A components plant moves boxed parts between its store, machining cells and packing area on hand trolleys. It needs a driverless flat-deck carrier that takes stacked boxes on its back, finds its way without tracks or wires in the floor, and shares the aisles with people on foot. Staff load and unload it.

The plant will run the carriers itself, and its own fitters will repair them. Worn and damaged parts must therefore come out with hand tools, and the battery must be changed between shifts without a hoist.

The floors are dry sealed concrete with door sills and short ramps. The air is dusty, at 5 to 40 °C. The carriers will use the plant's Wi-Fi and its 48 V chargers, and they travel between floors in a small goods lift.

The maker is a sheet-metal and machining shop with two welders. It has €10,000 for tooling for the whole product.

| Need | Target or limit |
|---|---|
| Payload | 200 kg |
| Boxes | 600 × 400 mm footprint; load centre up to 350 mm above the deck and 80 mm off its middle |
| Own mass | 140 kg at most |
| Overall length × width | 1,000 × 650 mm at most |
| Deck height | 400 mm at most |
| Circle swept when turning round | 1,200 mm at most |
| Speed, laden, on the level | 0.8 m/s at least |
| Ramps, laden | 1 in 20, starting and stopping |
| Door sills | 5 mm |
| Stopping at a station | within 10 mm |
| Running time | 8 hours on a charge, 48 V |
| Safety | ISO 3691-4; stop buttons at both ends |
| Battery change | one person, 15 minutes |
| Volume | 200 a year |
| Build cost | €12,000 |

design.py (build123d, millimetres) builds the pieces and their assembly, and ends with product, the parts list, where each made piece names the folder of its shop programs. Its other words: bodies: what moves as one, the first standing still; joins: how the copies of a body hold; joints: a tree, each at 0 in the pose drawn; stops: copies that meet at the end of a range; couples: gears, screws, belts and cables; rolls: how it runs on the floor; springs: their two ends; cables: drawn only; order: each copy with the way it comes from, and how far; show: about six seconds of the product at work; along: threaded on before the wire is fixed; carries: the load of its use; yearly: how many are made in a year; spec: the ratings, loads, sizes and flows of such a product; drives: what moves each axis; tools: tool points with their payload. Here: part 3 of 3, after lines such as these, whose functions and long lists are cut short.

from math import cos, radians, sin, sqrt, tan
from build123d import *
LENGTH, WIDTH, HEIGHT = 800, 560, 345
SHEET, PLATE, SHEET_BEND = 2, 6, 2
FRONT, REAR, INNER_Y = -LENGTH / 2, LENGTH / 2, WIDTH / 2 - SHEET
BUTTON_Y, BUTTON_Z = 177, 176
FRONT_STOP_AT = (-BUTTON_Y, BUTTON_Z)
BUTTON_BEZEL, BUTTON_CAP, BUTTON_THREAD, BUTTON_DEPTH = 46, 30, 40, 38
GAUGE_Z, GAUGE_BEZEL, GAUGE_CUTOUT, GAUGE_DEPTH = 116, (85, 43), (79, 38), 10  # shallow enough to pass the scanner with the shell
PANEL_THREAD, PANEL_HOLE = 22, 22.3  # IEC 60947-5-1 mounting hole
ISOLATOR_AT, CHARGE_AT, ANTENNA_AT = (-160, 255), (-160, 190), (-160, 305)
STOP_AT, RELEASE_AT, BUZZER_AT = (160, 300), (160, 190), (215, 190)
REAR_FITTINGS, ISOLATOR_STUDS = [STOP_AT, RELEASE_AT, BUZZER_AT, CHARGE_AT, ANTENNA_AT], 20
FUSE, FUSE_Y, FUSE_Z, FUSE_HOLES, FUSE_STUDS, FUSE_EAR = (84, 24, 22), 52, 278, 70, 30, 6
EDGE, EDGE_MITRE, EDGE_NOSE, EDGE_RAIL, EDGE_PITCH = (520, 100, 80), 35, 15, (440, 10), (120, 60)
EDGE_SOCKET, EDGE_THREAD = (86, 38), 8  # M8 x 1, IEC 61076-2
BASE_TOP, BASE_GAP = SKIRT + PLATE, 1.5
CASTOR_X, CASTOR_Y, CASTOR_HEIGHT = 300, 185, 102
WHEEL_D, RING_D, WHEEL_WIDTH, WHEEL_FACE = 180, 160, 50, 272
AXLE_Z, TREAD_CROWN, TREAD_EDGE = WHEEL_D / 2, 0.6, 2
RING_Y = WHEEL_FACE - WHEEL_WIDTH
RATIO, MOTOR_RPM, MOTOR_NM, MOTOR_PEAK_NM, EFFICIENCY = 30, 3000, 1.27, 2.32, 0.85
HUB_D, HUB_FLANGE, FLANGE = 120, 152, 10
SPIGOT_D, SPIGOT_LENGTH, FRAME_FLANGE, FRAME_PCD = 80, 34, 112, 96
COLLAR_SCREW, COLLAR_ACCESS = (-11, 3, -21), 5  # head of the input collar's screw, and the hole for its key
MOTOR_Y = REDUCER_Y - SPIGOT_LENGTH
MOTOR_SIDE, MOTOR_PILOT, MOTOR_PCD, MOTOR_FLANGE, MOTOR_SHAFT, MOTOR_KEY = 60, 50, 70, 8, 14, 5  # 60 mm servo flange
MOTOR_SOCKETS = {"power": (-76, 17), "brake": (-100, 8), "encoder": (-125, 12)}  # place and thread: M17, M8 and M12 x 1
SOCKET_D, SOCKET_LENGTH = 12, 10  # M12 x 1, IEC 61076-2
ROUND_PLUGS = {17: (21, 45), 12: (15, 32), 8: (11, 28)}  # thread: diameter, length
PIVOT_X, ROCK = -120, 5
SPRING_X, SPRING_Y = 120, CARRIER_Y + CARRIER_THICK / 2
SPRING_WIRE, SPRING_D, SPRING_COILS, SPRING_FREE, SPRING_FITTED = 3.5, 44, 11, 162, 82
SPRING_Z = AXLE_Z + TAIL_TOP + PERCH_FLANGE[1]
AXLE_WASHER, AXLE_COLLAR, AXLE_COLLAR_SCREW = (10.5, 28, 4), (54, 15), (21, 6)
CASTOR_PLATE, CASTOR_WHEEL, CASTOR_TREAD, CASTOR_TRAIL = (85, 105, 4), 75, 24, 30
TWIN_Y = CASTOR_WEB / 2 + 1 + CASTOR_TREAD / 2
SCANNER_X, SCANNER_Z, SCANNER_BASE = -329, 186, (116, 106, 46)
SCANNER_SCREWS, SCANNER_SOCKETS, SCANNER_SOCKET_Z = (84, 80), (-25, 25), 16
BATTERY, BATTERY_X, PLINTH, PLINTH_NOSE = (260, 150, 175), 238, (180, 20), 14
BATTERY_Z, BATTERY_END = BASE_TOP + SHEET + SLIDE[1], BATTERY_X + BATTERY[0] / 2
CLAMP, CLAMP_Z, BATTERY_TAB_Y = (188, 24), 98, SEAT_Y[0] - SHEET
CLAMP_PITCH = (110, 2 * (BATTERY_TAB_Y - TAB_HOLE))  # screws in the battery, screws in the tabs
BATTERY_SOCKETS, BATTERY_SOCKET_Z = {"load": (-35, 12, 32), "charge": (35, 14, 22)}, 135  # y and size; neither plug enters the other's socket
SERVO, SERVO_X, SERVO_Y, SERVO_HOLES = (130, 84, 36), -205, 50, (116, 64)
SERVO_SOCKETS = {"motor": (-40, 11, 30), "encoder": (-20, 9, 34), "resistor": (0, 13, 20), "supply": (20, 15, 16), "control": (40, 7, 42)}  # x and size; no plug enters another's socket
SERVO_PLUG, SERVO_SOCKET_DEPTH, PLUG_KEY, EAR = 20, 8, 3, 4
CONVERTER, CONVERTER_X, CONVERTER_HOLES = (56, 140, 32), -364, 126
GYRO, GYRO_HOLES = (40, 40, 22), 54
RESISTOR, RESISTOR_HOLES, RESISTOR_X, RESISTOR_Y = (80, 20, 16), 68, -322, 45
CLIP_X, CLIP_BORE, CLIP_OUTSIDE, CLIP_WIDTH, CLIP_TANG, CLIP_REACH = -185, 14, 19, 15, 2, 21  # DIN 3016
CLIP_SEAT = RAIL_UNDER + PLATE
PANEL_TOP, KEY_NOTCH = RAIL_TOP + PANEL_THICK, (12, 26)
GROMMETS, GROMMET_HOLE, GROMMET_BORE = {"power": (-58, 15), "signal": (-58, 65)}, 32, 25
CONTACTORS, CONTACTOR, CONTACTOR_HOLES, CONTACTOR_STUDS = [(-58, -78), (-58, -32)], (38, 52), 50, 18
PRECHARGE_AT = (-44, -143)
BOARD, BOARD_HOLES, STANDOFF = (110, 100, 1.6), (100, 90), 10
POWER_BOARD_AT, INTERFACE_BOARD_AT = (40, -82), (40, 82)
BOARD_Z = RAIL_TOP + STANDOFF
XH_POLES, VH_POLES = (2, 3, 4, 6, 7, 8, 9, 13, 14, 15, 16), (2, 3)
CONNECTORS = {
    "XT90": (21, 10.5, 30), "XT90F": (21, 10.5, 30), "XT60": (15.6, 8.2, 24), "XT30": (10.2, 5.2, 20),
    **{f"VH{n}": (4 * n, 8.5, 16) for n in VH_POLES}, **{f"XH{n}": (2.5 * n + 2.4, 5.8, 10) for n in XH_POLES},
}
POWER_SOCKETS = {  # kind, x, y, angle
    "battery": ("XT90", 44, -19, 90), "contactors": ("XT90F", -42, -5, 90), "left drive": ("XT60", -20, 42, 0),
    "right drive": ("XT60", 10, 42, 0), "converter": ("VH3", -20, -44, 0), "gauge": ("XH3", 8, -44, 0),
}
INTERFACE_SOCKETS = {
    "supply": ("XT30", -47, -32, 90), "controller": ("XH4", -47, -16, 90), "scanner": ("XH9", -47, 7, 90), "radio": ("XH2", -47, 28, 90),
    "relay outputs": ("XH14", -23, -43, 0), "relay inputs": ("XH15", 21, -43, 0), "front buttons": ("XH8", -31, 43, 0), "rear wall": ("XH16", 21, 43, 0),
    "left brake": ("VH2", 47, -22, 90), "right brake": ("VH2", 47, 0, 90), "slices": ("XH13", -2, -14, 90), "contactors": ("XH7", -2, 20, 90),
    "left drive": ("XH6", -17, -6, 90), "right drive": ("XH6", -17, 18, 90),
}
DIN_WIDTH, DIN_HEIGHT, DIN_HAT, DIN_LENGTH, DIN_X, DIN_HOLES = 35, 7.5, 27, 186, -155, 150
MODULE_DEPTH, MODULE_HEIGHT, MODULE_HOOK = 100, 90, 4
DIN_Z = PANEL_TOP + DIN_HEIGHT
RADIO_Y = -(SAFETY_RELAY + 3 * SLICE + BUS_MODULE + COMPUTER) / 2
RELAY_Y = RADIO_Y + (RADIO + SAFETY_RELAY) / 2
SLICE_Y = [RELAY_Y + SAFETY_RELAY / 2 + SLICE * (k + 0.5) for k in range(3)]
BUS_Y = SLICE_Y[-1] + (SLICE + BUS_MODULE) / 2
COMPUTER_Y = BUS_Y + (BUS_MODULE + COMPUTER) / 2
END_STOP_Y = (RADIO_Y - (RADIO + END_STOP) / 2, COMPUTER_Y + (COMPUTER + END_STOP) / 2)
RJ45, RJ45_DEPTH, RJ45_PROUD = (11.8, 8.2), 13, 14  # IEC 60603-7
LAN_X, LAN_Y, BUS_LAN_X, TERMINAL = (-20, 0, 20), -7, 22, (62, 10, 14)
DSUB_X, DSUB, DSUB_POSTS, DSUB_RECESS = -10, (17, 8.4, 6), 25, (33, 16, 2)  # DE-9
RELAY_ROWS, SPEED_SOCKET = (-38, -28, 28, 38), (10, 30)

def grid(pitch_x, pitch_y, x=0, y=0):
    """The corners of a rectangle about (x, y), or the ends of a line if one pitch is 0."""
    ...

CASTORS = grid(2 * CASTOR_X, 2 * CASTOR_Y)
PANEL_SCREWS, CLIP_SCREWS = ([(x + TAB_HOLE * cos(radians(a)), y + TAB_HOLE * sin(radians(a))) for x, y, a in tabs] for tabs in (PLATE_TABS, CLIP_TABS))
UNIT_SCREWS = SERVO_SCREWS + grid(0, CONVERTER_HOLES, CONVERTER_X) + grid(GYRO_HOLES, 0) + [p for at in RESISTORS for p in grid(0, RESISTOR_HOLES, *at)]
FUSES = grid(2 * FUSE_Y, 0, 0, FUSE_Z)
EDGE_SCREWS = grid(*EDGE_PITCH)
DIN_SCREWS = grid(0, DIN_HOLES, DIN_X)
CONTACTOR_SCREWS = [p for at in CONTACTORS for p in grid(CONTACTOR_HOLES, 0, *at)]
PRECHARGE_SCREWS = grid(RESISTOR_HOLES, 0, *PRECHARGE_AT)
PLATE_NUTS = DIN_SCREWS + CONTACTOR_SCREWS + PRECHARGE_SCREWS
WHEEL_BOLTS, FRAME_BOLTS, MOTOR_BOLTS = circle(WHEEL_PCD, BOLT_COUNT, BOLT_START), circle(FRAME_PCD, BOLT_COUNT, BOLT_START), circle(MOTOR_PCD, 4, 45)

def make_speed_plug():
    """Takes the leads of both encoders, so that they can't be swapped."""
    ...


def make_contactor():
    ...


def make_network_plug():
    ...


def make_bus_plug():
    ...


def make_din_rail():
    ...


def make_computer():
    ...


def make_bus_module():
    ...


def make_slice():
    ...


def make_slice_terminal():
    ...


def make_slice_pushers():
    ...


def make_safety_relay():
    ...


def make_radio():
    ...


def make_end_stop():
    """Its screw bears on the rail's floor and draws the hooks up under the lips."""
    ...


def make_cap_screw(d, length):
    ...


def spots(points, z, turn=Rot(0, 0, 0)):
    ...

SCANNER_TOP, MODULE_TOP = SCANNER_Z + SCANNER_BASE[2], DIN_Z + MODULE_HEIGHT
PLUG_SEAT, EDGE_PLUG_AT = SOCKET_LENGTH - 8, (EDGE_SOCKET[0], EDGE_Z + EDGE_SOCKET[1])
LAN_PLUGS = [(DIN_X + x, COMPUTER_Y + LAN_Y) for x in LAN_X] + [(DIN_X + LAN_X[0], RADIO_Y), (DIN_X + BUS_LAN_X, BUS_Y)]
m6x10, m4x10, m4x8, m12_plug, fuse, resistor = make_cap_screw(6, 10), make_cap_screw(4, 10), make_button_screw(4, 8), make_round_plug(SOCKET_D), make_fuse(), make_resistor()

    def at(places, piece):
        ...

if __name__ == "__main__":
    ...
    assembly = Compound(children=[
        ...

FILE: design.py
        *at(spots(CONTACTORS, PANEL_TOP), make_contactor()),  # Contactor
        *at(spots(CONTACTOR_SCREWS, PANEL_TOP + EAR), m4x10),  # Contactor screw
        Location((*PRECHARGE_AT, PANEL_TOP)) * resistor,  # Precharge resistor-1
        *at(spots(PRECHARGE_SCREWS, PANEL_TOP + EAR), m4x10),  # Precharge screw
        Location((DIN_X, 0, DIN_Z)) * make_din_rail(),  # DIN rail-1
        *at(spots(DIN_SCREWS, PANEL_TOP + 1), m4x8),  # DIN rail screw
        *at(spots([(DIN_X, y) for y in END_STOP_Y], DIN_Z), make_end_stop()),  # End stop
        *at(spots([(DIN_X, y) for y in END_STOP_Y], PANEL_TOP + 1 + 20), make_cap_screw(4, 20)),  # End stop screw
        Location((DIN_X, RADIO_Y, DIN_Z)) * make_radio(),  # Radio-1
        Location((DIN_X, RELAY_Y, DIN_Z)) * make_safety_relay(),  # Safety relay-1
        Location((DIN_X, RELAY_Y, MODULE_TOP - SERVO_SOCKET_DEPTH)) * make_speed_plug(),  # Speed plug-1
        *at(spots([(DIN_X, y) for y in SLICE_Y], DIN_Z), make_slice()),  # IO slice
        *at(spots([(DIN_X, y) for y in SLICE_Y], MODULE_TOP), make_slice_terminal()),  # Slice terminal
        *at(spots([(DIN_X, y - 3) for y in SLICE_Y], MODULE_TOP + TERMINAL[2]), make_slice_pushers()),  # Slice pushers
        Location((DIN_X, BUS_Y, DIN_Z)) * make_bus_module(),  # Bus module-1
        Location((DIN_X, COMPUTER_Y, DIN_Z)) * make_computer(),  # Computer-1
        *at(spots(LAN_PLUGS, MODULE_TOP), make_network_plug()),  # Network plug
        Location((DIN_X + DSUB_X, BUS_Y, MODULE_TOP)) * make_bus_plug(),  # Bus plug-1
    ])


def copies(name, first, last=None):
    """Name-1 to Name-first, or Name-first to Name-last."""
    return [f"{name}-{k}" for k in (range(first, last + 1) if last else range(1, first + 1))]


def share(name, k, count):
    """The k-th lot of that many copies, counted from 1."""
    return copies(name, (k - 1) * count + 1, k * count)


def made(name, material, finish):
    return {"folder": name.lower().replace(" ", "_"), "material": material, "finish": finish}


def bought(name, finish, material, grams, threads=()):
    return {"bought": name, "finish": finish, "material": material, "grams": grams, **({"threads": list(threads)} if threads else {})}


def thread(male, d, pitch, start, end):
    return {"male": male, "d": d, "pitch": pitch, "from": list(start), "to": list(end)}


def tapped(d, pitch, points, z0, z1):
    return [thread(False, d, pitch, (x, y, z0), (x, y, z1)) for x, y in points]


def motor_thread(name):
    z, d = MOTOR_SOCKETS[name]
    return [thread(True, d, 1, (MOTOR_SIDE / 2, 0, z), (MOTOR_SIDE / 2 + SOCKET_LENGTH, 0, z))]


def round_plug(name, d, grams):
    return bought(f"keyed cable plug M{d}x1, {name}", "black plastic", "PA6", grams, tapped(d, 1, [(0, 0)], 0, 9))


ORANGE, BLACK, STEEL, ALUMINIUM = "#ee6c18 paint", "#26282b paint", "mild steel S235", "aluminium 6061-T6"
REDUCER = "planetary hub reducer 30:1, 90 Nm, for a 60 mm servo motor"
MOTOR = "servo motor 48 V 400 W 3000 rpm with 24 V spring brake and SIL 2 sin/cos encoder"
CASTOR = "twin-wheel swivel castor 75 mm, 150 kg"
SCANNER = "2D laser scanner 24 V 10 W with four protective fields, two input pairs that choose among them, two OSSD outputs, Ethernet"
BUTTON = "push button switch 40 mm with two contacts, 24 V 2 A"
GAUGE = "battery gauge LCD 48 V, snap-in 79 x 38"
E_STOP = "emergency stop switch 22 mm, two break contacts, 24 V 2 A"
ISOLATOR = "two-pole battery isolator switch 48 V 100 A"
CHARGE_SOCKET = "keyed charging socket 22 mm with cap, 60 V 15 A, with a break contact and two 24 V rescue pins"
SAFETY_EDGE = f"foam safety bumper {EDGE[0]} x {EDGE[1]} x {EDGE[2]} with mitred ends on its rail, 24 V, 8k2"
STUD = [thread(True, 6, 1, (0, 0, 0), (0, 0, -PLATE))]
IO_SLICE = "I/O slice 24 V, 8 inputs and 8 outputs"
BARREL = [thread(True, PANEL_THREAD, 1, (0, 0, 0), (0, 0, -14))]

pieces = {
    **{name: made(name, STEEL, ORANGE) for name in ("Skin", "Brow", "Slot floor", "Slot wall", "Slot ceiling", "Deck rim", "Deck ledge", "Deck beam", "Wheel arch", "Skirt tab", "Lid", "Hatch")},
    **{name: made(name, STEEL, BLACK) for name in ("Base plate", "Castor seat", "Axle lug", "Bulkhead", "Outrigger", "Rail", "Cross member", "Post", "Post cap", "Scanner pad")},
    **{name: made("Tab", STEEL, BLACK) for name in ("Plate tab", "Clip tab", "Battery tab")},
    **{name: made(name, STEEL, "zinc steel") for name in ("Battery tray", "Battery clamp")},
    **{name: made(name, ALUMINIUM, "anodised aluminium") for name in ("Carrier", "Pivot hub", "Spring seat", "Spring cap", "Wheel ring", "Scanner bracket")},
    **{name: made(name, "FR4", "green") for name in ("Power board", "Interface board")},
    "Pivot axle": made("Pivot axle", "steel C45", "blackened steel"),
    "Pivot spacer": made("Pivot spacer", STEEL, "blackened steel"),
    "Spring": made("Spring", "spring steel", "zinc steel"),
    "Tyre": made("Tyre", "TPU", "#a8281e plastic"),  # polyurethane of 93 Shore A, moulded into the ring's grooves and knurl
    "Battery slide": made("Battery slide", "acetal (POM)", "white plastic"),
    "Electrical plate": made("Electrical plate", "aluminium 5052-H32", "aluminium"),
    "Reducer frame": bought(REDUCER, "#c4c6c9 paint", "steel", 1750, tapped(6, 1, FRAME_BOLTS, 0, FLANGE) + tapped(5, 0.8, MOTOR_BOLTS, -SPIGOT_LENGTH, 12 - SPIGOT_LENGTH)),
    "Reducer sun": bought(REDUCER, "steel", "steel", 240, [thread(False, 4, 0.7, (COLLAR_SCREW[0], -0.75, COLLAR_SCREW[2]), (COLLAR_SCREW[0], -9, COLLAR_SCREW[2]))]),
    "Collar screw": bought(REDUCER, "blackened steel", "steel", 2, [thread(True, 4, 0.7, (0, 0, 0), (0, 0, -10))]),
    "Reducer hub": bought(REDUCER, "#c4c6c9 paint", "steel", 1400, tapped(6, 1, WHEEL_BOLTS, 2 * FLANGE + 1, FLANGE + 1)),
    "Hub bearing inner": bought(REDUCER, "steel", "steel", 150),
    "Hub bearing outer": bought(REDUCER, "steel", "steel", 190),
    "Lip seal": bought(REDUCER, "black rubber", "rubber NBR", 20),
    "Motor stator": bought(MOTOR, "black paint", "aluminium", 900, motor_thread("power")),
    "Motor brake": bought(MOTOR, "blackened steel", "steel", 420, motor_thread("brake")),
    "Motor encoder": bought(MOTOR, "black plastic", "plastic", 80, motor_thread("encoder")),
    "Motor rotor": bought(MOTOR, "steel", "steel", 420),
    "Castor plate": bought(CASTOR, "zinc steel", "steel", 400),
    "Castor fork": bought(CASTOR, "zinc steel", "steel", 470),
    "Castor wheel": bought(CASTOR, "grey plastic", "PA6", 60),
    "Castor tread": bought(CASTOR, "#a8281e plastic", "TPU", 45),
    "Scanner base": bought(SCANNER, "#1d4f94 paint", "aluminium", 480, tapped(5, 0.8, grid(*SCANNER_SCREWS), 0, 10) + [
        thread(True, SOCKET_D, 1, (SCANNER_BASE[0] / 2, y, SCANNER_SOCKET_Z), (SCANNER_BASE[0] / 2 + SOCKET_LENGTH, y, SCANNER_SOCKET_Z)) for y in SCANNER_SOCKETS]),
    "Scanner window": bought(SCANNER, "#d8141e plastic", "acrylic", 40),
    "Scanner head": bought(SCANNER, "black plastic", "plastic", 200),
    "Scanner cap": bought(SCANNER, "black plastic", "plastic", 80),
    "Button body": bought(BUTTON, "chrome", "stainless steel", 70, [thread(True, BUTTON_THREAD, 1, (0, 0, 0), (0, 0, -16))]),
    "Start cap": bought(BUTTON, "#45b233 plastic", "plastic", 6),
    "Button nut": bought("panel nut M40x1", "chrome", "brass", 22, tapped(BUTTON_THREAD, 1, [(0, 0)], 0, 5)),
    "Gauge case": bought(GAUGE, "#2b2b2b plastic", "ABS", 35),
    "Gauge face": bought(GAUGE, "#b4b9c4 plastic", "PC", 3),
    "Gauge display": bought(GAUGE, "#dde3dc plastic", "glass", 3),
    "Emergency stop": bought(E_STOP, "yellow plastic", "PA6", 35, BARREL),
    "Stop mushroom": bought(E_STOP, "red plastic", "PA6", 10),
    "Buzzer": bought("panel buzzer 22 mm, 24 V 0.5 W", "black plastic", "ABS", 20, BARREL),
    "Charge socket": bought(CHARGE_SOCKET, "chrome", "brass", 45, BARREL),
    "Charge cap": bought(CHARGE_SOCKET, "black rubber", "rubber EPDM", 4),
    "Release switch": bought("key switch 22 mm with spring return, one make and one break contact, 24 V 2 A", "chrome", "zinc", 60, BARREL),
    "Edge rail": bought(SAFETY_EDGE, "aluminium", "aluminium", 650, tapped(5, 0.8, EDGE_SCREWS, 0, EDGE_RAIL[1] - 1) + [
        thread(True, EDGE_THREAD, 1, (*EDGE_SOCKET, -SHEET), (*EDGE_SOCKET, -SHEET - SOCKET_LENGTH))]),
    "Safety edge": bought(SAFETY_EDGE, "black rubber", "foam", 450),
    "Antenna": bought("Wi-Fi puck antenna", "black plastic", "ABS", 40, BARREL),
    "Isolator": bought(ISOLATOR, "black plastic", "PA6", 130, [thread(True, PANEL_THREAD, 1, (0, 0, -SHEET), (0, 0, 12))]),
    "Isolator key": bought("isolator switch key", "red plastic", "PA6", 8),
    "Panel nut": bought("panel nut M22x1", "chrome", "brass", 10, tapped(PANEL_THREAD, 1, [(0, 0)], 0, 5)),
    "Axle collar": bought("clamping shaft collar 30 x 54 x 15", "blackened steel", "steel", 170, [thread(False, 6, 1, (AXLE_COLLAR_SCREW[0], -0.75, AXLE_COLLAR[1] / 2), (AXLE_COLLAR_SCREW[0], -14, AXLE_COLLAR[1] / 2))]),
    "Axle washer": bought("heavy washer M10, DIN 6340", "blackened steel", "steel", 16),
    "Buffer": bought("polyurethane buffer 25 x 15, 95 Shore A, with an M6 stud", "black rubber", "TPU", 16, STUD),
    "Skirt pin": bought("locating pin 14 x 30 with a cone tip and an M6 stud", "zinc steel", "steel", 30, STUD),
    "Skirt grommet": bought("rubber grommet 14 for an 18 hole", "black rubber", "rubber EPDM", 1),
    "Cable clip": bought("rubber-lined cable clip 14 x 15, DIN 3016", "zinc steel", "steel", 10),
    "Battery": bought("LiFePO4 battery pack 48 V 20 Ah with BMS protection and thermistor", "#27528c paint", "steel", 10500, [
        thread(False, 6, 1, (BATTERY[0] / 2, y, z), (BATTERY[0] / 2 - 14, y, z)) for y, z in grid(CLAMP_PITCH[0], 0, 0, CLAMP_Z - BATTERY_Z)]),
    "Battery plug": bought("keyed battery plug, 2 poles, 50 A", "grey plastic", "PC", 40),
    "Charge plug": bought("keyed charging plug, 2 poles, 30 A", "red plastic", "PC", 25),
    "Servo drive": bought("servo drive 48 V, 12 A, 20 A peak, CANopen, with safe torque off, a quick-stop input and brake chopper", "black paint", "aluminium", 390),
    "Servo plug": bought("keyed terminal plug, 2 poles, 32 A", "green plastic", "PA6", 9),
    "Phase plug": bought("keyed terminal plug, 4 poles, 24 A", "green plastic", "PA6", 10),
    "Resistor plug": bought("keyed terminal plug, 3 poles, 16 A", "green plastic", "PA6", 7),
    "Feedback plug": bought("keyed signal plug, 10 poles with twin entries", "black plastic", "PA6", 6),
    "Speed plug": bought("keyed signal plug, 16 poles", "black plastic", "PA6", 8),
    "Control plug": bought("keyed signal plug, 18 poles", "black plastic", "PA6", 6),
    "Braking resistor": bought("aluminium-clad resistor 3.9 ohm 50 W", "#c9a23c paint", "aluminium", 45),
    "Precharge resistor": bought("aluminium-clad resistor 47 ohm 50 W", "#c9a23c paint", "aluminium", 45),
    "Converter": bought("DC-DC converter 48 V to 24 V 120 W", "aluminium", "aluminium", 380),
    "Gyro": bought("gyro sensor 24 V 1 W, CANopen", "#b02a20 paint", "aluminium", 70),
    **{name: bought(f"bolt-down fuse 58 V {amps} A in its holder", "black plastic", "PA6", 60, tapped(4, 0.7, grid(FUSE_HOLES, 0), 0, FUSE_EAR)) for name, amps in (("Main fuse", 40), ("Charge fuse", 15))},
    "Contactor": bought("DC contactor 48 V 50 A with a mirror contact, coil 24 V 3 W with suppressor", "black plastic", "PA6", 130),
    "Motor plug": round_plug("4 poles, 630 V 20 A", MOTOR_SOCKETS["power"][1], 55),
    "Brake plug": round_plug("3 poles, 60 V 3 A", MOTOR_SOCKETS["brake"][1], 8),
    "Encoder plug": round_plug("A-coded, 12 poles, 30 V 1.5 A", SOCKET_D, 16),
    "Scanner plug": round_plug("A-coded, 17 poles, 30 V 1.5 A", SOCKET_D, 16),
    "Edge plug": round_plug("4 poles, 30 V 3 A", EDGE_THREAD, 8),
    "Scanner network plug": round_plug("D-coded, 4 poles", SOCKET_D, 16),
    "Network plug": bought("RJ45 plug", "grey plastic", "PC", 3),
    "Bus plug": bought("D-sub 9 plug", "grey plastic", "ABS", 18),
    "Connector XT90": bought("XT90 connector, male header and plug, 45 A", "yellow plastic", "PA6", 15),
    "Connector XT90F": bought("XT90 connector, female header and plug, 45 A", "yellow plastic", "PA6", 15),
    "Connector XT60": bought("XT60 connector, header and plug, 30 A", "yellow plastic", "PA6", 7),
    "Connector XT30": bought("XT30 connector, header and plug, 15 A", "yellow plastic", "PA6", 2),

    **{f"Connector XH{n}": bought(f"JST XH connector, header and plug, {n} poles, 3 A", "white plastic", "PA6", 1) for n in XH_POLES},
    **{f"Connector VH{n}": bought(f"JST VH connector, header and plug, {n} poles, 10 A", "white plastic", "PA6", 2) for n in VH_POLES},
    "Grommet": bought("rubber grommet 25 for a 32 hole", "black rubber", "rubber EPDM", 4),
    "DIN rail": bought(f"top-hat rail EN 60715 35 x 7.5, {DIN_LENGTH} long", "zinc steel", "steel", 62),
    "End stop": bought("DIN rail end clamp", "black plastic", "PA6", 14, tapped(4, 0.7, [(0, 0)], 12, 0)),
    "Radio": bought("Wi-Fi client 24 V 5 W for DIN rail", "#3a4048 paint", "aluminium", 180),
    "Safety relay": bought("configurable safety relay 24 V 5 W, 16 inputs, 10 safe outputs of 2 A, with speed, direction and ramp monitoring of two encoders", "yellow plastic", "PA6", 320),
    "IO slice": bought(IO_SLICE, "white plastic", "PC", 70),
    "Slice terminal": bought(IO_SLICE, "black plastic", "PA6", 14),
    "Slice pushers": bought(IO_SLICE, "orange plastic", "PA6", 1),
    "Bus module": bought("Ethernet to CAN bus module 24 V 2 W for DIN rail, with side contacts for its I/O slices", "white plastic", "PC", 130),
    "Computer": bought("fanless navigation computer 24 V 15 W for DIN rail", "aluminium", "aluminium", 520),
    **{name: {"bought": size} for name, size in {
        "Dowel": "ISO2338 6x14", "Post screw": "ISO4762 M6x10", "Hatch nut": "CLINCH M5", "Hatch screw": "ISO7380 M5x8", "Fuse screw": "ISO7380 M4x8", "Edge screw": "ISO7380 M5x10",
        "Scanner screw": "ISO4762 M5x12", "Bracket screw": "ISO4762 M6x20", "Castor screw": "ISO4762 M8x20", "Castor nut": "ISO7040 M8", "Spring rod": "ISO4017 M10x220", "Spring nut": "ISO7040 M10",
        "Pivot bearing inner": "BEARING 6005", "Pivot bearing outer": "BEARING 6005", "Pivot screw": "ISO4762 M6x45", "Axle screw": "ISO4762 M10x25", "Axle collar screw": "ISO4762 M6x16",
        "Reducer screw": "ISO4762 M6x40", "Motor screw": "ISO4762 M5x16", "Wheel screw": "ISO4762 M6x50", "Slide screw": "ISO10642 M5x16", "Clamp screw": "ISO4762 M6x12",
        "Unit screw": "ISO4762 M4x10", "Plate screw": "ISO4762 M6x10", "Plate nut": "CLINCH M4", "Standoff": "STANDOFF M3x10", "Board screw": "ISO7045 M3x6",
        "Contactor screw": "ISO4762 M4x10", "Precharge screw": "ISO4762 M4x10", "DIN rail screw": "ISO7380 M4x8", "End stop screw": "ISO4762 M4x20", "Post washer": "ISO7089 M6",
        "Clip screw": "ISO4762 M6x8"}.items()},
    "Lid screw": {"bought": "ISO10642 M6x12", "finish": "blackened steel"},
}

TOP, BELOW, AHEAD, BEHIND, LEFT, RIGHT = [0, 0, 1], [0, 0, -1], [-1, 0, 0], [1, 0, 0], [0, -1, 0], [0, 1, 0]
HANDS = [(1, "left", -1), (2, "right", 1)]
CORNERS = list(enumerate(("front left", "front right", "rear left", "rear right"), 1))


def put(names, way, travel):
    return {"put": [names] if isinstance(names, str) else list(names), "from": way, "travel": travel}


def group(name, first, *steps):
    return {"group": name, "steps": [{"put": [first] if isinstance(first, str) else list(first)}, *steps]}


def pairs(these, those, kind):
    """Joins copy to copy; a single name on the right takes them all."""
    return [[a, b, kind] for a, b in zip(these, [those] * len(these) if isinstance(those, str) else those)]


def drive_steps(k, hand, side):
    out, inward = [0, side, 0], [0, -side, 0]
    bearings = [[f"Pivot bearing inner-{n}", f"Pivot bearing outer-{n}"] for n in (2 * k - 1, 2 * k)]
    reducer = [f"Reducer {part}-{k}" for part in ("frame", "sun", "hub")] + [f"Lip seal-{k}", f"Collar screw-{k}"] + share("Hub bearing inner", k, 2) + share("Hub bearing outer", k, 2)
    return [
        group(f"{hand} wheel", f"Wheel ring-{k}", {"put": [f"Tyre-{k}"], "in_place": "poured"}),
        group(f"{hand} pivot", f"Pivot hub-{k}", put(bearings[0], inward, 20), put(f"Pivot spacer-{k}", out, 60), put(bearings[1], out, 20)),
        group(f"{hand} arm", f"Carrier-{k}", put(f"@{hand} pivot", inward, 60), put(share("Pivot screw", k, 4), out, 50),
              put(reducer, out, 50), put(share("Reducer screw", k, 8), inward, 50),
              put([f"Motor {part}-{k}" for part in ("stator", "brake", "encoder", "rotor")], inward, 40), put(share("Motor screw", k, 4), inward, 140),
              put(f"@{hand} wheel", out, 60), put(share("Wheel screw", k, 8), out, 60)),
        put(f"@{hand} arm", out, 260), put(f"Axle washer-{k}", out, 10), put(f"Axle screw-{k}", out, 30),
        put(f"Spring rod-{k}", BELOW, 230), *[put(f"{name}-{k}", TOP, 180) for name in ("Spring seat", "Spring", "Spring cap", "Spring nut")],
        {"put": [f"{name} plug-{k}" for name in ("Motor", "Brake", "Encoder")], "path": [[-12, 0, 0], [0, -side * 8, 0], [0, 0, 260]]},
    ]


def servo_plugs(k):
    return [f"{name} plug-{k}" for name in ("Servo", "Phase", "Feedback", "Resistor", "Control")]


def castor_parts(k):
    return [f"Castor plate-{k}", f"Castor fork-{k}", *share("Castor wheel", k, 2), *share("Castor tread", k, 2)]


CONNECTOR_COPIES = {board: [] for board in ("Power board-1", "Interface board-1")}
for kind in CONNECTORS:
    homes = [board for board, sockets in zip(CONNECTOR_COPIES, (POWER_SOCKETS, INTERFACE_SOCKETS)) for socket in sockets.values() if socket[0] == kind]
    for number, board in enumerate(homes, 1):
        CONNECTOR_COPIES[board].append(f"Connector {kind}-{number}")

order = [
    {"put": ["Base plate-1"]}, put(copies("Castor seat", 4), TOP, 20), put(copies("Outrigger", 4), TOP, 20), put(copies("Axle lug", 2), TOP, 20), put(copies("Bulkhead", 4), TOP, 20),
    put(copies("Battery tab", 2), BEHIND, 40), put(copies("Rail", 2), TOP, 30), put(copies("Cross member", 2), TOP, 40), put(copies("Plate tab", 4) + copies("Clip tab", 2), TOP, 40), put("Scanner pad-1", TOP, 20),
    put(copies("Post", 4), TOP, 20), put(copies("Post cap", 4), TOP, 20), put(copies("Dowel", 2), TOP, 20), put(copies("Buffer", 4), TOP, 10),
    put("Pivot axle-1", RIGHT, 440), put("Axle collar-1", LEFT, 90), put("Axle collar-2", RIGHT, 90), put(copies("Axle collar screw", 2), TOP, 30),
    *[step for hand in HANDS for step in drive_steps(*hand)],
    *[put(castor_parts(k), BELOW, 110) for k, _ in CORNERS], put(copies("Castor screw", 16), BELOW, 25), put(copies("Castor nut", 16), TOP, 15), put(copies("Skirt pin", 4), TOP, 10),
    put(copies("Servo drive", 2), AHEAD, 270), put(copies("Braking resistor", 2), AHEAD, 100), put(["Converter-1", "Gyro-1"], TOP, 290), put(copies("Unit screw", len(UNIT_SCREWS)), TOP, 15),
    put([plug for k, _, _ in HANDS for plug in servo_plugs(k)], TOP, 15),
    put(copies("Cable clip", 2), TOP, 30), put(copies("Clip screw", 2), TOP, 15),
    put("Battery tray-1", BEHIND, 300), put(copies("Battery slide", 2), TOP, 15), put(copies("Slide screw", 4), TOP, 20),
    *[group(board[:-2].lower(), board, put(plugs, TOP, 10)) for board, plugs in CONNECTOR_COPIES.items()],
    group("electrics", "Electrical plate-1", put(copies("Plate nut", len(PLATE_NUTS)), BELOW, 10), put(copies("Standoff", 8), BELOW, 15), put(copies("Grommet", 2), TOP, 10),
          put("DIN rail-1", TOP, 10), put(copies("DIN rail screw", 2), TOP, 15), put("End stop-1", LEFT, 20), put("Radio-1", RIGHT, 180), put("Safety relay-1", RIGHT, 150),
          *[put([f"IO slice-{k}", f"Slice terminal-{k}", f"Slice pushers-{k}"], RIGHT, 130) for k in (1, 2, 3)], put("Bus module-1", RIGHT, 90), put("Computer-1", RIGHT, 60), put("End stop-2", RIGHT, 20),
          put(copies("End stop screw", 2), TOP, 45), put(copies("Contactor", 2), TOP, 10), put(copies("Contactor screw", 4), TOP, 15),
          put("Precharge resistor-1", TOP, 10), put(copies("Precharge screw", 2), TOP, 15), put("@power board", TOP, 10), put("@interface board", TOP, 10), put(copies("Board screw", 8), TOP, 10)),
    put("@electrics", TOP, 160), put(copies("Plate screw", 4), TOP, 15), put([*copies("Network plug", len(LAN_PLUGS)), "Bus plug-1", "Speed plug-1"], TOP, 20),
    group("scanner", "Scanner bracket-1", put([f"Scanner {part}-1" for part in ("base", "window", "head", "cap")], TOP, 10), put(copies("Scanner screw", 4), BELOW, 20)),
    put("@scanner", TOP, 20), put(copies("Bracket screw", 2), TOP, 25), put(["Scanner plug-1", "Scanner network plug-1"], BEHIND, 12),
    group("deck", "Deck rim-1", put(copies("Deck beam", 2), BELOW, 20), put(copies("Deck ledge", 2), BELOW, 20)),
    group("shell", "Skin-1", put(copies("Wheel arch", 2), BELOW, 170), put("Slot floor-1", TOP, 130), put("Slot wall-1", TOP, 130), put("Slot ceiling-1", TOP, 30), put("Brow-1", TOP, 30),
          put(copies("Skirt tab", 4), BELOW, 20), put("@deck", TOP, 30), put(copies("Hatch nut", 4), AHEAD, 10), put(copies("Skirt grommet", 4), TOP, 10),
          put(["Button body-1", "Start cap-1"], AHEAD, 45), put(["Emergency stop-2", "Stop mushroom-2"], AHEAD, 45), put(["Button nut-1", "Panel nut-7"], BEHIND, 45),
          put([f"Gauge {part}-1" for part in ("case", "face", "display")], AHEAD, 30),
          {"put": ["Isolator-1"], "path": [[-20, 0, 0], [0, 0, -270]]}, put("Panel nut-6", BEHIND, 20), put("Isolator key-1", BEHIND, 15),
          put(["Emergency stop-1", "Stop mushroom-1"], BEHIND, 45), put(["Charge socket-1", "Charge cap-1"], BEHIND, 30), put(["Release switch-1", "Buzzer-1", "Antenna-1"], BEHIND, 45),
          {"put": copies("Panel nut", 5), "path": [[-60, 0, 0], [0, 0, -300]]}, put(["Main fuse-1", "Charge fuse-1"], AHEAD, 20), put(copies("Fuse screw", 4), BEHIND, 10)),
    # The posts alone set the shell's height. To reach wheels and scanner: lid off, the shell's plugs out of boards, radio and battery, eight screws out, and it lifts off whole.
    # Slings round the two deck beams lift the whole carrier.
    put("@shell", TOP, 320), put(copies("Post washer", 8), TOP, 30), put(copies("Post screw", 8), TOP, 30),
    put("Battery-1", BEHIND, 300), put("Battery clamp-1", BEHIND, 40), put(copies("Clamp screw", 4), BEHIND, 40), put(["Battery plug-1", "Charge plug-1"], TOP, 18),
    group("hatch", "Hatch-1", put(["Edge rail-1", "Safety edge-1"], BEHIND, 15), put(copies("Edge screw", 4), AHEAD, 15), put("Edge plug-1", AHEAD, 12)),
    put("@hatch", BEHIND, 40), put(copies("Hatch screw", 4), BEHIND, 15), put("Lid-1", TOP, 15), put(copies("Lid screw", 4), TOP, 20),
]

RAILS = ["Rail-1", "Rail-2"]
joins = [
    # MIG fillet welds of the chassis
    *pairs(copies("Castor seat", 4) + copies("Axle lug", 2) + copies("Bulkhead", 4), "Base plate-1", "weld"), *pairs(copies("Castor seat", 4), copies("Outrigger", 4), "weld"),
    *[join for name in ("Axle lug", "Clip tab") for join in pairs(copies(name, 2), RAILS, "weld")], *pairs(RAILS, "Scanner pad-1", "weld"),
    *[join for name in ("Bulkhead", "Outrigger", "Post", "Plate tab") for join in pairs(copies(name, 4), RAILS * 2, "weld")], *pairs(copies("Battery tab", 2), copies("Bulkhead", 3, 4), "weld"),
    *[join for member in copies("Cross member", 2) for join in pairs(RAILS, member, "weld")], *pairs(copies("Post cap", 4), copies("Post", 4), "weld"),
    # TIG welds of the shell, ground flush outside
    *pairs(["Slot floor-1", "Slot wall-1", "Slot ceiling-1", "Deck rim-1", *copies("Skirt tab", 4), *copies("Wheel arch", 2)], "Skin-1", "weld"), *pairs(["Slot floor-1", "Slot ceiling-1"], "Slot wall-1", "weld"),
    *pairs(["Skin-1", "Slot ceiling-1", "Deck rim-1"], "Brow-1", "weld"), *pairs(copies("Deck beam", 2) + copies("Deck ledge", 2), "Deck rim-1", "weld"),
    *pairs(copies("Dowel", 2), "Scanner pad-1", "press"), *pairs(copies("Axle collar", 2), "Pivot axle-1", "clamp"), *pairs(copies("Skirt grommet", 4), copies("Skirt tab", 4), "snap"),
    # Self-clinching parts: the sheet flows into their grooves
    *pairs(copies("Hatch nut", 4), "Skin-1", "press"), *pairs(copies("Plate nut", len(PLATE_NUTS)) + copies("Standoff", 8), "Electrical plate-1", "press"),
    *pairs(copies("Grommet", 2), "Electrical plate-1", "snap"), ["Gauge case-1", "Skin-1", "snap"], ["Charge cap-1", "Charge socket-1", "press"], *pairs(copies("End stop", 2), "DIN rail-1", "clamp"),
    *[join for k, _, _ in HANDS for join in (
        *pairs(share("Pivot bearing outer", k, 2), f"Pivot hub-{k}", "press"), [f"Tyre-{k}", f"Wheel ring-{k}", "overmould"], [f"Reducer sun-{k}", f"Motor rotor-{k}", "clamp"])],
    *[join for board, plugs in CONNECTOR_COPIES.items() for join in pairs(plugs, board, "solder")],
    # The gauge is sold with its face and display fixed in the case
    *pairs(["Gauge face-1", "Gauge display-1"], "Gauge case-1", "glue"),
    *[join for k, _, _ in HANDS for join in pairs(servo_plugs(k), f"Servo drive-{k}", "press")], *pairs(["Battery plug-1", "Charge plug-1"], "Battery-1", "press"),
    *pairs(copies("Network plug", 5), ["Computer-1"] * 3 + ["Radio-1", "Bus module-1"], "press"), ["Bus plug-1", "Bus module-1", "press"],
    ["Speed plug-1", "Safety relay-1", "press"], ["Isolator key-1", "Isolator-1", "press"],
]

bodies, joints, stops, springs, couples, drives, wheels = {"frame": ["Base plate-1"]}, [], [], [], [], [], []
for k, hand, side in HANDS:
    carrier, wheel, rotor, lift = f"{hand} carrier", f"{hand} wheel", f"{hand} rotor", f"{hand} suspension"
    bodies[carrier] = [f"{name}-{k}" for name in ("Carrier", "Pivot hub", "Spring seat", "Reducer frame", "Motor stator", "Motor brake", "Motor encoder", "Motor plug", "Brake plug", "Encoder plug")] + [
        copy for name, count in (("Pivot bearing outer", 2), ("Pivot screw", 4), ("Reducer screw", 8), ("Motor screw", 4), ("Hub bearing inner", 2))
        for copy in share(name, k, count)]
    bodies[wheel] = [f"{name}-{k}" for name in ("Reducer hub", "Lip seal", "Wheel ring", "Tyre")] + share("Wheel screw", k, 8) + share("Hub bearing outer", k, 2)
    bodies[rotor] = [f"Motor rotor-{k}", f"Reducer sun-{k}", f"Collar screw-{k}"]
    joints += [
        {"name": lift, "type": "hinge", "on": "frame", "moves": carrier, "at": [PIVOT_X, side * SPRING_Y, AXLE_Z], "axis": LEFT, "range": [-ROCK, ROCK]},
        {"name": wheel, "type": "hinge", "on": carrier, "moves": wheel, "at": [0, side * (RING_Y + WHEEL_WIDTH / 2), AXLE_Z], "axis": LEFT},
        {"name": rotor, "type": "hinge", "on": carrier, "moves": rotor, "at": [0, side * MOTOR_Y, AXLE_Z], "axis": LEFT},
    ]
    stops += [{"joint": lift, "at": way * ROCK, "between": [f"Carrier-{k}", buffer]} for way, buffer in zip((1, -1), share("Buffer", k, 2))]
    springs.append({"copy": f"Spring-{k}", "from": [carrier, [SPRING_X, side * SPRING_Y, SPRING_Z]], "to": ["frame", [SPRING_X, side * SPRING_Y, SPRING_Z + SPRING_FITTED]]})
    couples.append({"follows": rotor, "drive": wheel, "ratio": -RATIO, "between": [f"Reducer sun-{k}", f"Reducer hub-{k}"], "unit": True})
    drives.append({"joint": wheel, "by": [f"Motor stator-{k}", f"Motor rotor-{k}"], "rated": round(MOTOR_NM * RATIO * EFFICIENCY), "peak": round(MOTOR_PEAK_NM * RATIO * EFFICIENCY), "speed": MOTOR_RPM * 6 / RATIO, "brake": True})
    wheels.append([wheel, f"Tyre-{k}"])
for (k, corner), (x, y) in zip(CORNERS, CASTORS):
    fork = f"{corner} swivel"
    bodies[fork] = [f"Castor fork-{k}"]
    joints.append({"name": fork, "type": "hinge", "on": "frame", "moves": fork, "at": [x, y, CASTOR_HEIGHT - 11], "axis": TOP})
    for n, twin, dy in ((2 * k - 1, "a", -TWIN_Y), (2 * k, "b", TWIN_Y)):
        wheel = f"{corner} castor {twin}"
        bodies[wheel] = [f"Castor wheel-{n}", f"Castor tread-{n}"]
        joints.append({"name": wheel, "type": "hinge", "on": fork, "moves": wheel, "at": [x + CASTOR_TRAIL, y + dy, CASTOR_WHEEL / 2], "axis": LEFT})
        wheels.append([wheel, f"Castor tread-{n}"])


def lead(d, finish, *corners, start="frame"):
    """A cable of that diameter along the corners, each rounded to 3.3 diameters; its start and first bend ride on the body named."""
    points = [Vector(corner) for corner in corners]
    ways = [(b - a).normalized() for a, b in zip(points, points[1:])]
    through = [(points[0], ways[0])]
    for point, before, after in zip(points[1:], ways, ways[1:]):
        reach = 3.3 * d * tan(radians(before.get_angle(after)) / 2)
        through += [(point - before * reach, before), (point + after * reach, after)]
    through.append((points[-1], ways[-1]))
    return {"d": d, "finish": finish, "through": [[start if k < 3 else "frame", [round(v, 2) for v in p], [round(v, 3) for v in w]] for k, (p, w) in enumerate(through)]}


def rise(end, z):
    """From a terminal straight up to the height z."""
    return [tuple(end), (end[0], end[1], z)]


def drop(end, z):
    return rise(end, z)[::-1]


def along_x(end, x):
    return [tuple(end), (x, end[1], end[2])]


def power_socket(name, dy=0):
    kind, x, y, _ = POWER_SOCKETS[name]
    return POWER_BOARD_AT[0] + x, POWER_BOARD_AT[1] + y + dy, BOARD_Z + BOARD[2] + CONNECTORS[kind][2]


def interface_socket(name, along=0):
    kind, x, y, angle = INTERFACE_SOCKETS[name]
    return INTERFACE_BOARD_AT[0] + x + along * cos(radians(angle)), INTERFACE_BOARD_AT[1] + y + along * sin(radians(angle)), BOARD_Z + BOARD[2] + CONNECTORS[kind][2]


def servo_socket(name, side, dy=0):
    return SERVO_X + SERVO_SOCKETS[name][0], side * SERVO_Y + dy, BASE_TOP + SERVO[2] - SERVO_SOCKET_DEPTH + SERVO_PLUG


def contactor_stud(k, end):
    return CONTACTORS[k][0] + end * CONTACTOR_STUDS / 2, CONTACTORS[k][1], PANEL_TOP + CONTACTOR[1] + 8


def down_grommet(name, dx, dy, high, low):
    x, y = GROMMETS[name]
    return [(x + dx, y + dy, high), (x + dx, y + dy, low)]


def from_motor(name, side, x):
    z, d = MOTOR_SOCKETS[name]
    return along_x((-MOTOR_SIDE / 2 - PLUG_SEAT - ROUND_PLUGS[d][1], side * (MOTOR_Y + z), AXLE_Z), x)


def through_clip(side, dy, end):
    """Through the cable clip on that side, dy outboard of its middle, and on to x = end."""
    y, z = side * (CLIP_SCREWS[1][1] - CLIP_REACH + dy), CLIP_SEAT + CLIP_TANG - CLIP_OUTSIDE / 2
    return along_x((CLIP_X + 17, y, z), end)


def from_rear(at, depth, x, dy=0, dz=0):
    return along_x((REAR - depth, at[0] + dy, at[1] + dz), x)


def fuse_stud(k, end):
    return REAR - SHEET - FUSE[2], FUSES[k][0] + end * FUSE_STUDS / 2, FUSE_Z


def isolator_stud(across, up):
    return REAR - 52, ISOLATOR_AT[0] + across * ISOLATOR_STUDS / 2, ISOLATOR_AT[1] + up * ISOLATOR_STUDS / 2


def sideways(stud, way):
    """From a ring lug on a stud of the rear wall, along the wall."""
    x, y, z = stud
    return [(x + 4, y + way * 4, z), (x + 4, y + way * 20, z)]


def from_scanner(k, x):
    return along_x((SCANNER_X + SCANNER_BASE[0] / 2 + PLUG_SEAT + ROUND_PLUGS[SOCKET_D][1], SCANNER_SOCKETS[k], SCANNER_Z + SCANNER_SOCKET_Z), x)


def on_module(x, y, up=0):
    return DIN_X + x, y, MODULE_TOP + up


def battery_pole(name, dy=0):
    return BATTERY_END + 9, BATTERY_SOCKETS[name][0] + dy, BATTERY_Z + BATTERY_SOCKET_Z + 28


RED, DARK, GREY, MOTOR_LEAD, GREEN, VIOLET = "red rubber", "black rubber", "grey rubber", "orange rubber", "green rubber", "#6a3d9a rubber"
CONVERTER_POLES = [(CONVERTER_X, y, BASE_TOP + CONVERTER[2]) for y in (-18, 18)]

# Supply rails and what hangs on them
# 48 V, 22 A rated, 40 A for seconds: battery, 40 A main fuse, isolator, power board; 6 mm2 leads, 45 A plugs.
# Charging, 10 A: the battery's own charge port, a 15 A fuse, the isolator's second pole, the capped socket; 2.5 mm2 leads.
# 48 V drive rail, 20 A rated, 37 A peak: power board, both contactors in series, a 20 A fuse and a 2.5 mm2 pair for each servo drive.
#   The first contactor charges the rail's 1.6 mF through 47 ohm, 1.2 A at most; the second bridges the resistor 0.5 s later.
#   From 57 V each drive's chopper switches on its 3.9 ohm resistor: 830 W, against 150 W and 71 J from each motor even in a laden stop downhill from full speed.
# 24 V, 5 A: converter (48 V side fused at 5 A), interface board; from there fused leads to computer, scanner, radio, safety relay and the first slice, whose side contacts feed the others and the bus module.
# Each motor: its servo drive, limited to 18.5 A (2.32 Nm), by a 4 x 2.5 mm2 lead and a 20 A plug.
# Each encoder, 5 V from the safety relay: a screened lead to its drive's feedback plug, and from the twin entries of that plug a second one to the relay.
# Each brake, 24 V 0.3 A: fed by the safety relay alone, which reads the rail back; a MOSFET on the interface board, switched by an I/O slice, with an 18 V clamp for a quick close.
#   The brakes only hold. At each start the drives pull against them, and the encoders must stand still.
#   The release key springs back, and is only an input of the relay. While it is held the relay takes the torque away and opens the brakes, and closes them again at either stop button or above 0.3 m/s.
#   With a flat battery, 24 V on the charge socket's rescue pins feeds the relay and the brakes.
# Safety relay, inputs: front and rear emergency stops in two channels each, the scanner's two OSSDs, the safety edge, both encoders, the release key, the brake rail, and one loop through key switch and charge socket in series.
#   Outputs: both contactors, each drive's quick stop and two channels of safe torque off, the brakes, the scanner's field. It starts only while the mirror contacts show both contactors open.
#   A stop is of category 1: the quick stop input falls, the drives brake at 0.6 m/s2 while the relay watches the ramp, and torque off and brakes follow at rest, or at once if the ramp is left. The buttons then open the contactors too.
#   On the floor ramps marked in its map the computer holds 0.5 m/s, keeps the 1 m field and sets the drives' quick stop to 0.3 m/s2. The relay allows that gentler stop only in the 1 m field and from 0.5 m/s or less.
#   The slices ask for a field, and the relay grants it only up to its speed: 1 m at 0.94 m/s, 0.4 m at 0.5 m/s, 0.15 m at 0.15 m/s, and a round one for turning on the spot.
#   It mutes the front field while both wheels run backward, and at 0.15 m/s for the last 180 mm into a station.
#   The scanner sees nothing behind, so the carrier turns round to go back; the relay holds reversing to 0.15 m/s, and the buzzer sounds.
#   The safety edge brings torque off and brakes at once: 37 mm from touch to rest, of the 51 mm that it stands out beyond the isolator's key.
# Green button: resets the safety relay and reaches an I/O slice. Buzzer: a MOSFET on the interface board. Gauge: 48 V, fused at 1 A.
# Gyro and both servo drives: CAN with 24 V logic supply, from the bus module; the drives stop when its heartbeat fails. Each drive has its own safety lead from the interface board.
# Scanner, radio and bus module: Ethernet to the computer. There is no fan.
cables = [
    # The shell's leads: each ends in a plug under the lid or behind the hatch, and none passes under the chassis
    lead(6, RED, *rise(battery_pole("load", -8), 237), (335, -43, 237), *along_x(fuse_stud(0, 1), 335)[::-1]),
    lead(6, RED, *sideways(fuse_stud(0, -1), -1), *sideways(isolator_stud(1, 1), 1)[::-1]),
    lead(6, RED, *along_x(isolator_stud(-1, 1), 240), *drop(power_socket("battery", -5.5), 265)),
    lead(6, DARK, *rise(battery_pole("load", 8), 250), (170, -27, 250), *drop(power_socket("battery", 5.5), 250)),
    lead(4, RED, *rise(battery_pole("charge", -5), 240), (350, 30, 240), *along_x(fuse_stud(1, -1), 350)[::-1]),
    lead(4, RED, *along_x(fuse_stud(1, 1), 350), (345, 45, 296), (345, -65, 296), (345, -100, 245), *sideways(isolator_stud(1, -1), 1)[::-1]),
    lead(4, RED, *along_x(isolator_stud(-1, -1), 333), *from_rear(CHARGE_AT, 26, 333, -5)[::-1]),
    lead(4, DARK, *rise(battery_pole("charge", 5), 232), (345, 20, 231), (345, -90, 229), (345, -140, 205), *from_rear(CHARGE_AT, 26, 355, 5)[::-1]),
    lead(3.5, GREY, *from_rear(CHARGE_AT, 26, 270, 0, -5), (225, -125, 234), (140, 60, 234), *drop(interface_socket("rear wall", -5), 234)),
    lead(4, GREY, *from_rear(STOP_AT, 40, 240), (130, 150, 270), *drop(interface_socket("rear wall", -15), 260)),
    lead(4, GREY, *from_rear(RELEASE_AT, 40, 200), (130, 150, 210), (95, 140, 214), *drop(interface_socket("rear wall", 5), 214)),
    lead(3.5, GREY, *from_rear(BUZZER_AT, 34, 260), (140, 160, 226), *drop(interface_socket("rear wall", 12.5), 226)),
    # The safety edge's lead hangs in a loop beside the battery, so that the hatch comes away far enough to unplug it
    lead(3.5, GREY, *from_rear(EDGE_PLUG_AT, PLUG_SEAT + ROUND_PLUGS[EDGE_THREAD][1], 345), (330, 86, 95), (130, 86, 95), (130, 86, 206), *drop(interface_socket("rear wall", 17.5), 206)),
    lead(3, DARK, *from_rear(ANTENNA_AT, 18, 260), (150, -150, 305), (-60, -55, 310), *drop(on_module(10, RADIO_Y, 9), 310)),
    lead(4, GREY, *along_x((FRONT + BUTTON_DEPTH, BUTTON_Y, BUTTON_Z), -320), (-220, 146, 200), (-30, 146, 212), *drop(interface_socket("front buttons", -5), 212)),
    lead(4, GREY, *along_x((FRONT + 40, *FRONT_STOP_AT), -320), (-220, -165, 200), (101, -165, 212), (101, 100, 216), (40, 110, 216), *drop(interface_socket("front buttons", 5), 212)),
    lead(3.5, GREY, *rise((FRONT + 6, -20, GAUGE_Z + GAUGE_CUTOUT[1] / 2), 152), (FRONT + 6, -100, 160), (-330, -142, 200), (-100, -156, 208), (20, -156, 208), *drop(power_socket("gauge"), 208)),
    # 48 V on the chassis
    lead(6, RED, *rise(power_socket("contactors", -5.5), 268), (-25, -60, 268), *drop(contactor_stud(1, 1), 268)),
    lead(6, RED, *rise(contactor_stud(0, -1), 256), *drop(contactor_stud(1, -1), 256)),
    lead(6, RED, *rise(power_socket("contactors", 5.5), 254), *drop(contactor_stud(0, 1), 254)),
    *[lead(2.5, RED, (x, y - 4, z - 4), *drop((x, PRECHARGE_AT[1], PANEL_TOP + RESISTOR[2]), z - 4)) for x, y, z in (contactor_stud(0, -1), contactor_stud(0, 1))],
    lead(7, DARK, *rise(power_socket("left drive"), 232), *down_grommet("power", 0, -7, 232, 126), (-145, -24, 126), *drop(servo_socket("supply", -1), 116)),
    lead(7, DARK, *rise(power_socket("right drive"), 244), (0, 22, 244), *down_grommet("power", -2, 7, 244, 126), (-145, 26, 126), *drop(servo_socket("supply", 1), 116)),
    lead(5, DARK, *rise(power_socket("converter"), 280), *down_grommet("power", 7, 0, 280, 114), (-110, -4, 116), (-300, -4, 116), *drop(CONVERTER_POLES[0], 110)),
    lead(5, DARK, *rise(CONVERTER_POLES[1], 110), (-300, 4, 116), (-125, 6, 116), *down_grommet("signal", 0, -8, 222, 118)[::-1], *drop(interface_socket("supply"), 222)),
    *[cable for _, hand, side in HANDS for cable in (
        lead(8, MOTOR_LEAD, *from_motor("power", side, -91), (-116, side * 86, 123), (-145, side * 74, 127), *through_clip(side, 2.5, -205), *drop(servo_socket("motor", side), 136), start=f"{hand} carrier"),
        lead(5, GREEN, *from_motor("encoder", side, -80), (-104, side * 50, 117), (-145, side * 59, 128), *through_clip(side, -4.2, -199), *drop(servo_socket("encoder", side), 122), start=f"{hand} carrier"),
        lead(4, DARK, *rise((RESISTOR_X, side * (RESISTOR_Y - 20), BASE_TOP + RESISTOR[2]), 104), (-210, side * 18, 104), *drop(servo_socket("resistor", side), 104)))],
    # 24 V and signals on the chassis
    lead(4, GREY, *from_motor("brake", -1, -82), (-88, -55, 150), (-88, 30, 154), *down_grommet("signal", -8, -1, 240, 152)[::-1], (-36, 48, 238), *drop(interface_socket("left brake"), 236), start="left carrier"),
    lead(4, GREY, *from_motor("brake", 1, -82), (-92, 76, 128), *down_grommet("signal", -3, 7, 250, 146)[::-1], *drop(interface_socket("right brake"), 246), start="right carrier"),
    lead(4.5, VIOLET, *rise(on_module(DSUB_X, BUS_Y, 28), 318), *down_grommet("signal", 7, -2, 318, 142), (-5, 50, 142), *drop((8, 8, BASE_TOP + GYRO[2]), 142)),
    lead(4.5, VIOLET, *rise((-8, -8, BASE_TOP + GYRO[2]), 110), (-130, -26, 110), *drop(servo_socket("control", -1, 4), 104)),
    lead(4.5, VIOLET, *rise(servo_socket("control", -1, 16), 104), *drop(servo_socket("control", 1, -16), 104)),
    lead(4, GREY, *rise(interface_socket("right drive"), 228), *down_grommet("signal", 5, 6, 228, 132), (-100, 62, 110), (-135, 64, 110), *drop(servo_socket("control", 1, 14), 104)),
    lead(4, GREY, *rise(interface_socket("left drive"), 226), *down_grommet("signal", 1, 4, 230, 136), (-24, -8, 138), *drop(servo_socket("control", -1, -14), 110)),
    *[lead(5, GREEN, *rise(servo_socket("encoder", side, -side * 11), z), *drop(on_module(0, RELAY_Y + side * 7, SERVO_PLUG - SERVO_SOCKET_DEPTH), z)) for side, z in ((-1, 300), (1, 318))],
    lead(4, DARK, *along_x((DIN_X + MODULE_DEPTH / 2 + 9, COMPUTER_Y - 3, DIN_Z + 28), -84), (-74, 86, 210), (-40, 88, 210), *drop(interface_socket("controller", 3), 210)),
    lead(4, DARK, *rise(on_module(26, SLICE_Y[0] + 2, TERMINAL[2]), 300), (-50, 36, 292), *drop(interface_socket("controller", -3), 270)),
    lead(4.5, DARK, *from_scanner(1, -218), (-218, 60, 226), (-205, 92, 226), (-60, 98, 220), *drop(interface_socket("scanner"), 218)),
    lead(5, GREEN, *from_scanner(0, -219), (-219, -25, 308), *drop(on_module(LAN_X[0], COMPUTER_Y + LAN_Y, RJ45_PROUD), 308)),
    lead(5, GREEN, *rise(on_module(LAN_X[0], RADIO_Y, RJ45_PROUD), 329), *drop(on_module(LAN_X[1], COMPUTER_Y + LAN_Y, RJ45_PROUD), 329)),
    lead(3.5, GREEN, *rise(on_module(BUS_LAN_X, BUS_Y, RJ45_PROUD), 300), *drop(on_module(LAN_X[2], COMPUTER_Y + LAN_Y, RJ45_PROUD), 300)),
    lead(3.5, DARK, *rise(on_module(34, RADIO_Y, 9), 316), (-54, -25, 314), (-15, 70, 294), *drop(interface_socket("radio"), 270)),
    lead(7, GREY, *rise(on_module(RELAY_ROWS[3], RELAY_Y + 10), 294), (-50, -2, 290), *drop(interface_socket("relay outputs"), 275)),
    lead(7, GREY, *rise(on_module(RELAY_ROWS[2], RELAY_Y - 10), 304), (-20, -20, 300), *drop(interface_socket("relay inputs"), 290)),
    lead(5, GREY, *rise(on_module(20, SLICE_Y[2] + 2, TERMINAL[2]), 312), (-20, 20, 312), *drop(interface_socket("slices"), 300)),
    *[lead(3.5, DARK, *along_x((x + CONTACTOR[0] / 2, y, 200), -26), (-21 - 7 * k, 0, 212), (30 - 20 * k, 70, 210), *drop(interface_socket("contactors", 10 * k - 5), 208)) for k, (x, y) in enumerate(CONTACTORS)],
]

RUN, CREEP = 1800, 150
show = [
    {"move": {"roll": RUN}, "seconds": 3},
    {"move": {"roll": RUN - CREEP, **{f"{corner} swivel": 180 for _, corner in CORNERS}}, "seconds": 1.5},
    {"move": {"roll": RUN - 2 * CREEP}, "seconds": 1.5},
]

PAYLOAD = 200
product = {
    "name": "Driverless logistics carrier",
    "yearly": 200,
    "pieces": pieces, "bodies": bodies, "joins": joins, "joints": joints, "stops": stops, "springs": springs, "couples": couples, "drives": drives,
    "tools": [{"on": "Lid-1", "at": [0, 0, HEIGHT], "payload_kg": PAYLOAD}],
    "carries": [{"on": ["Lid-1"], "newtons": PAYLOAD * 9.81}],
    "rolls": {"along": AHEAD, "wheels": wheels},
    "cables": cables,
    "order": order,
    "show": show,
    "spec": {"grams": 120000, "size": [None, WIDTH, HEIGHT], "volts": 48, "run_hours": 8},
}
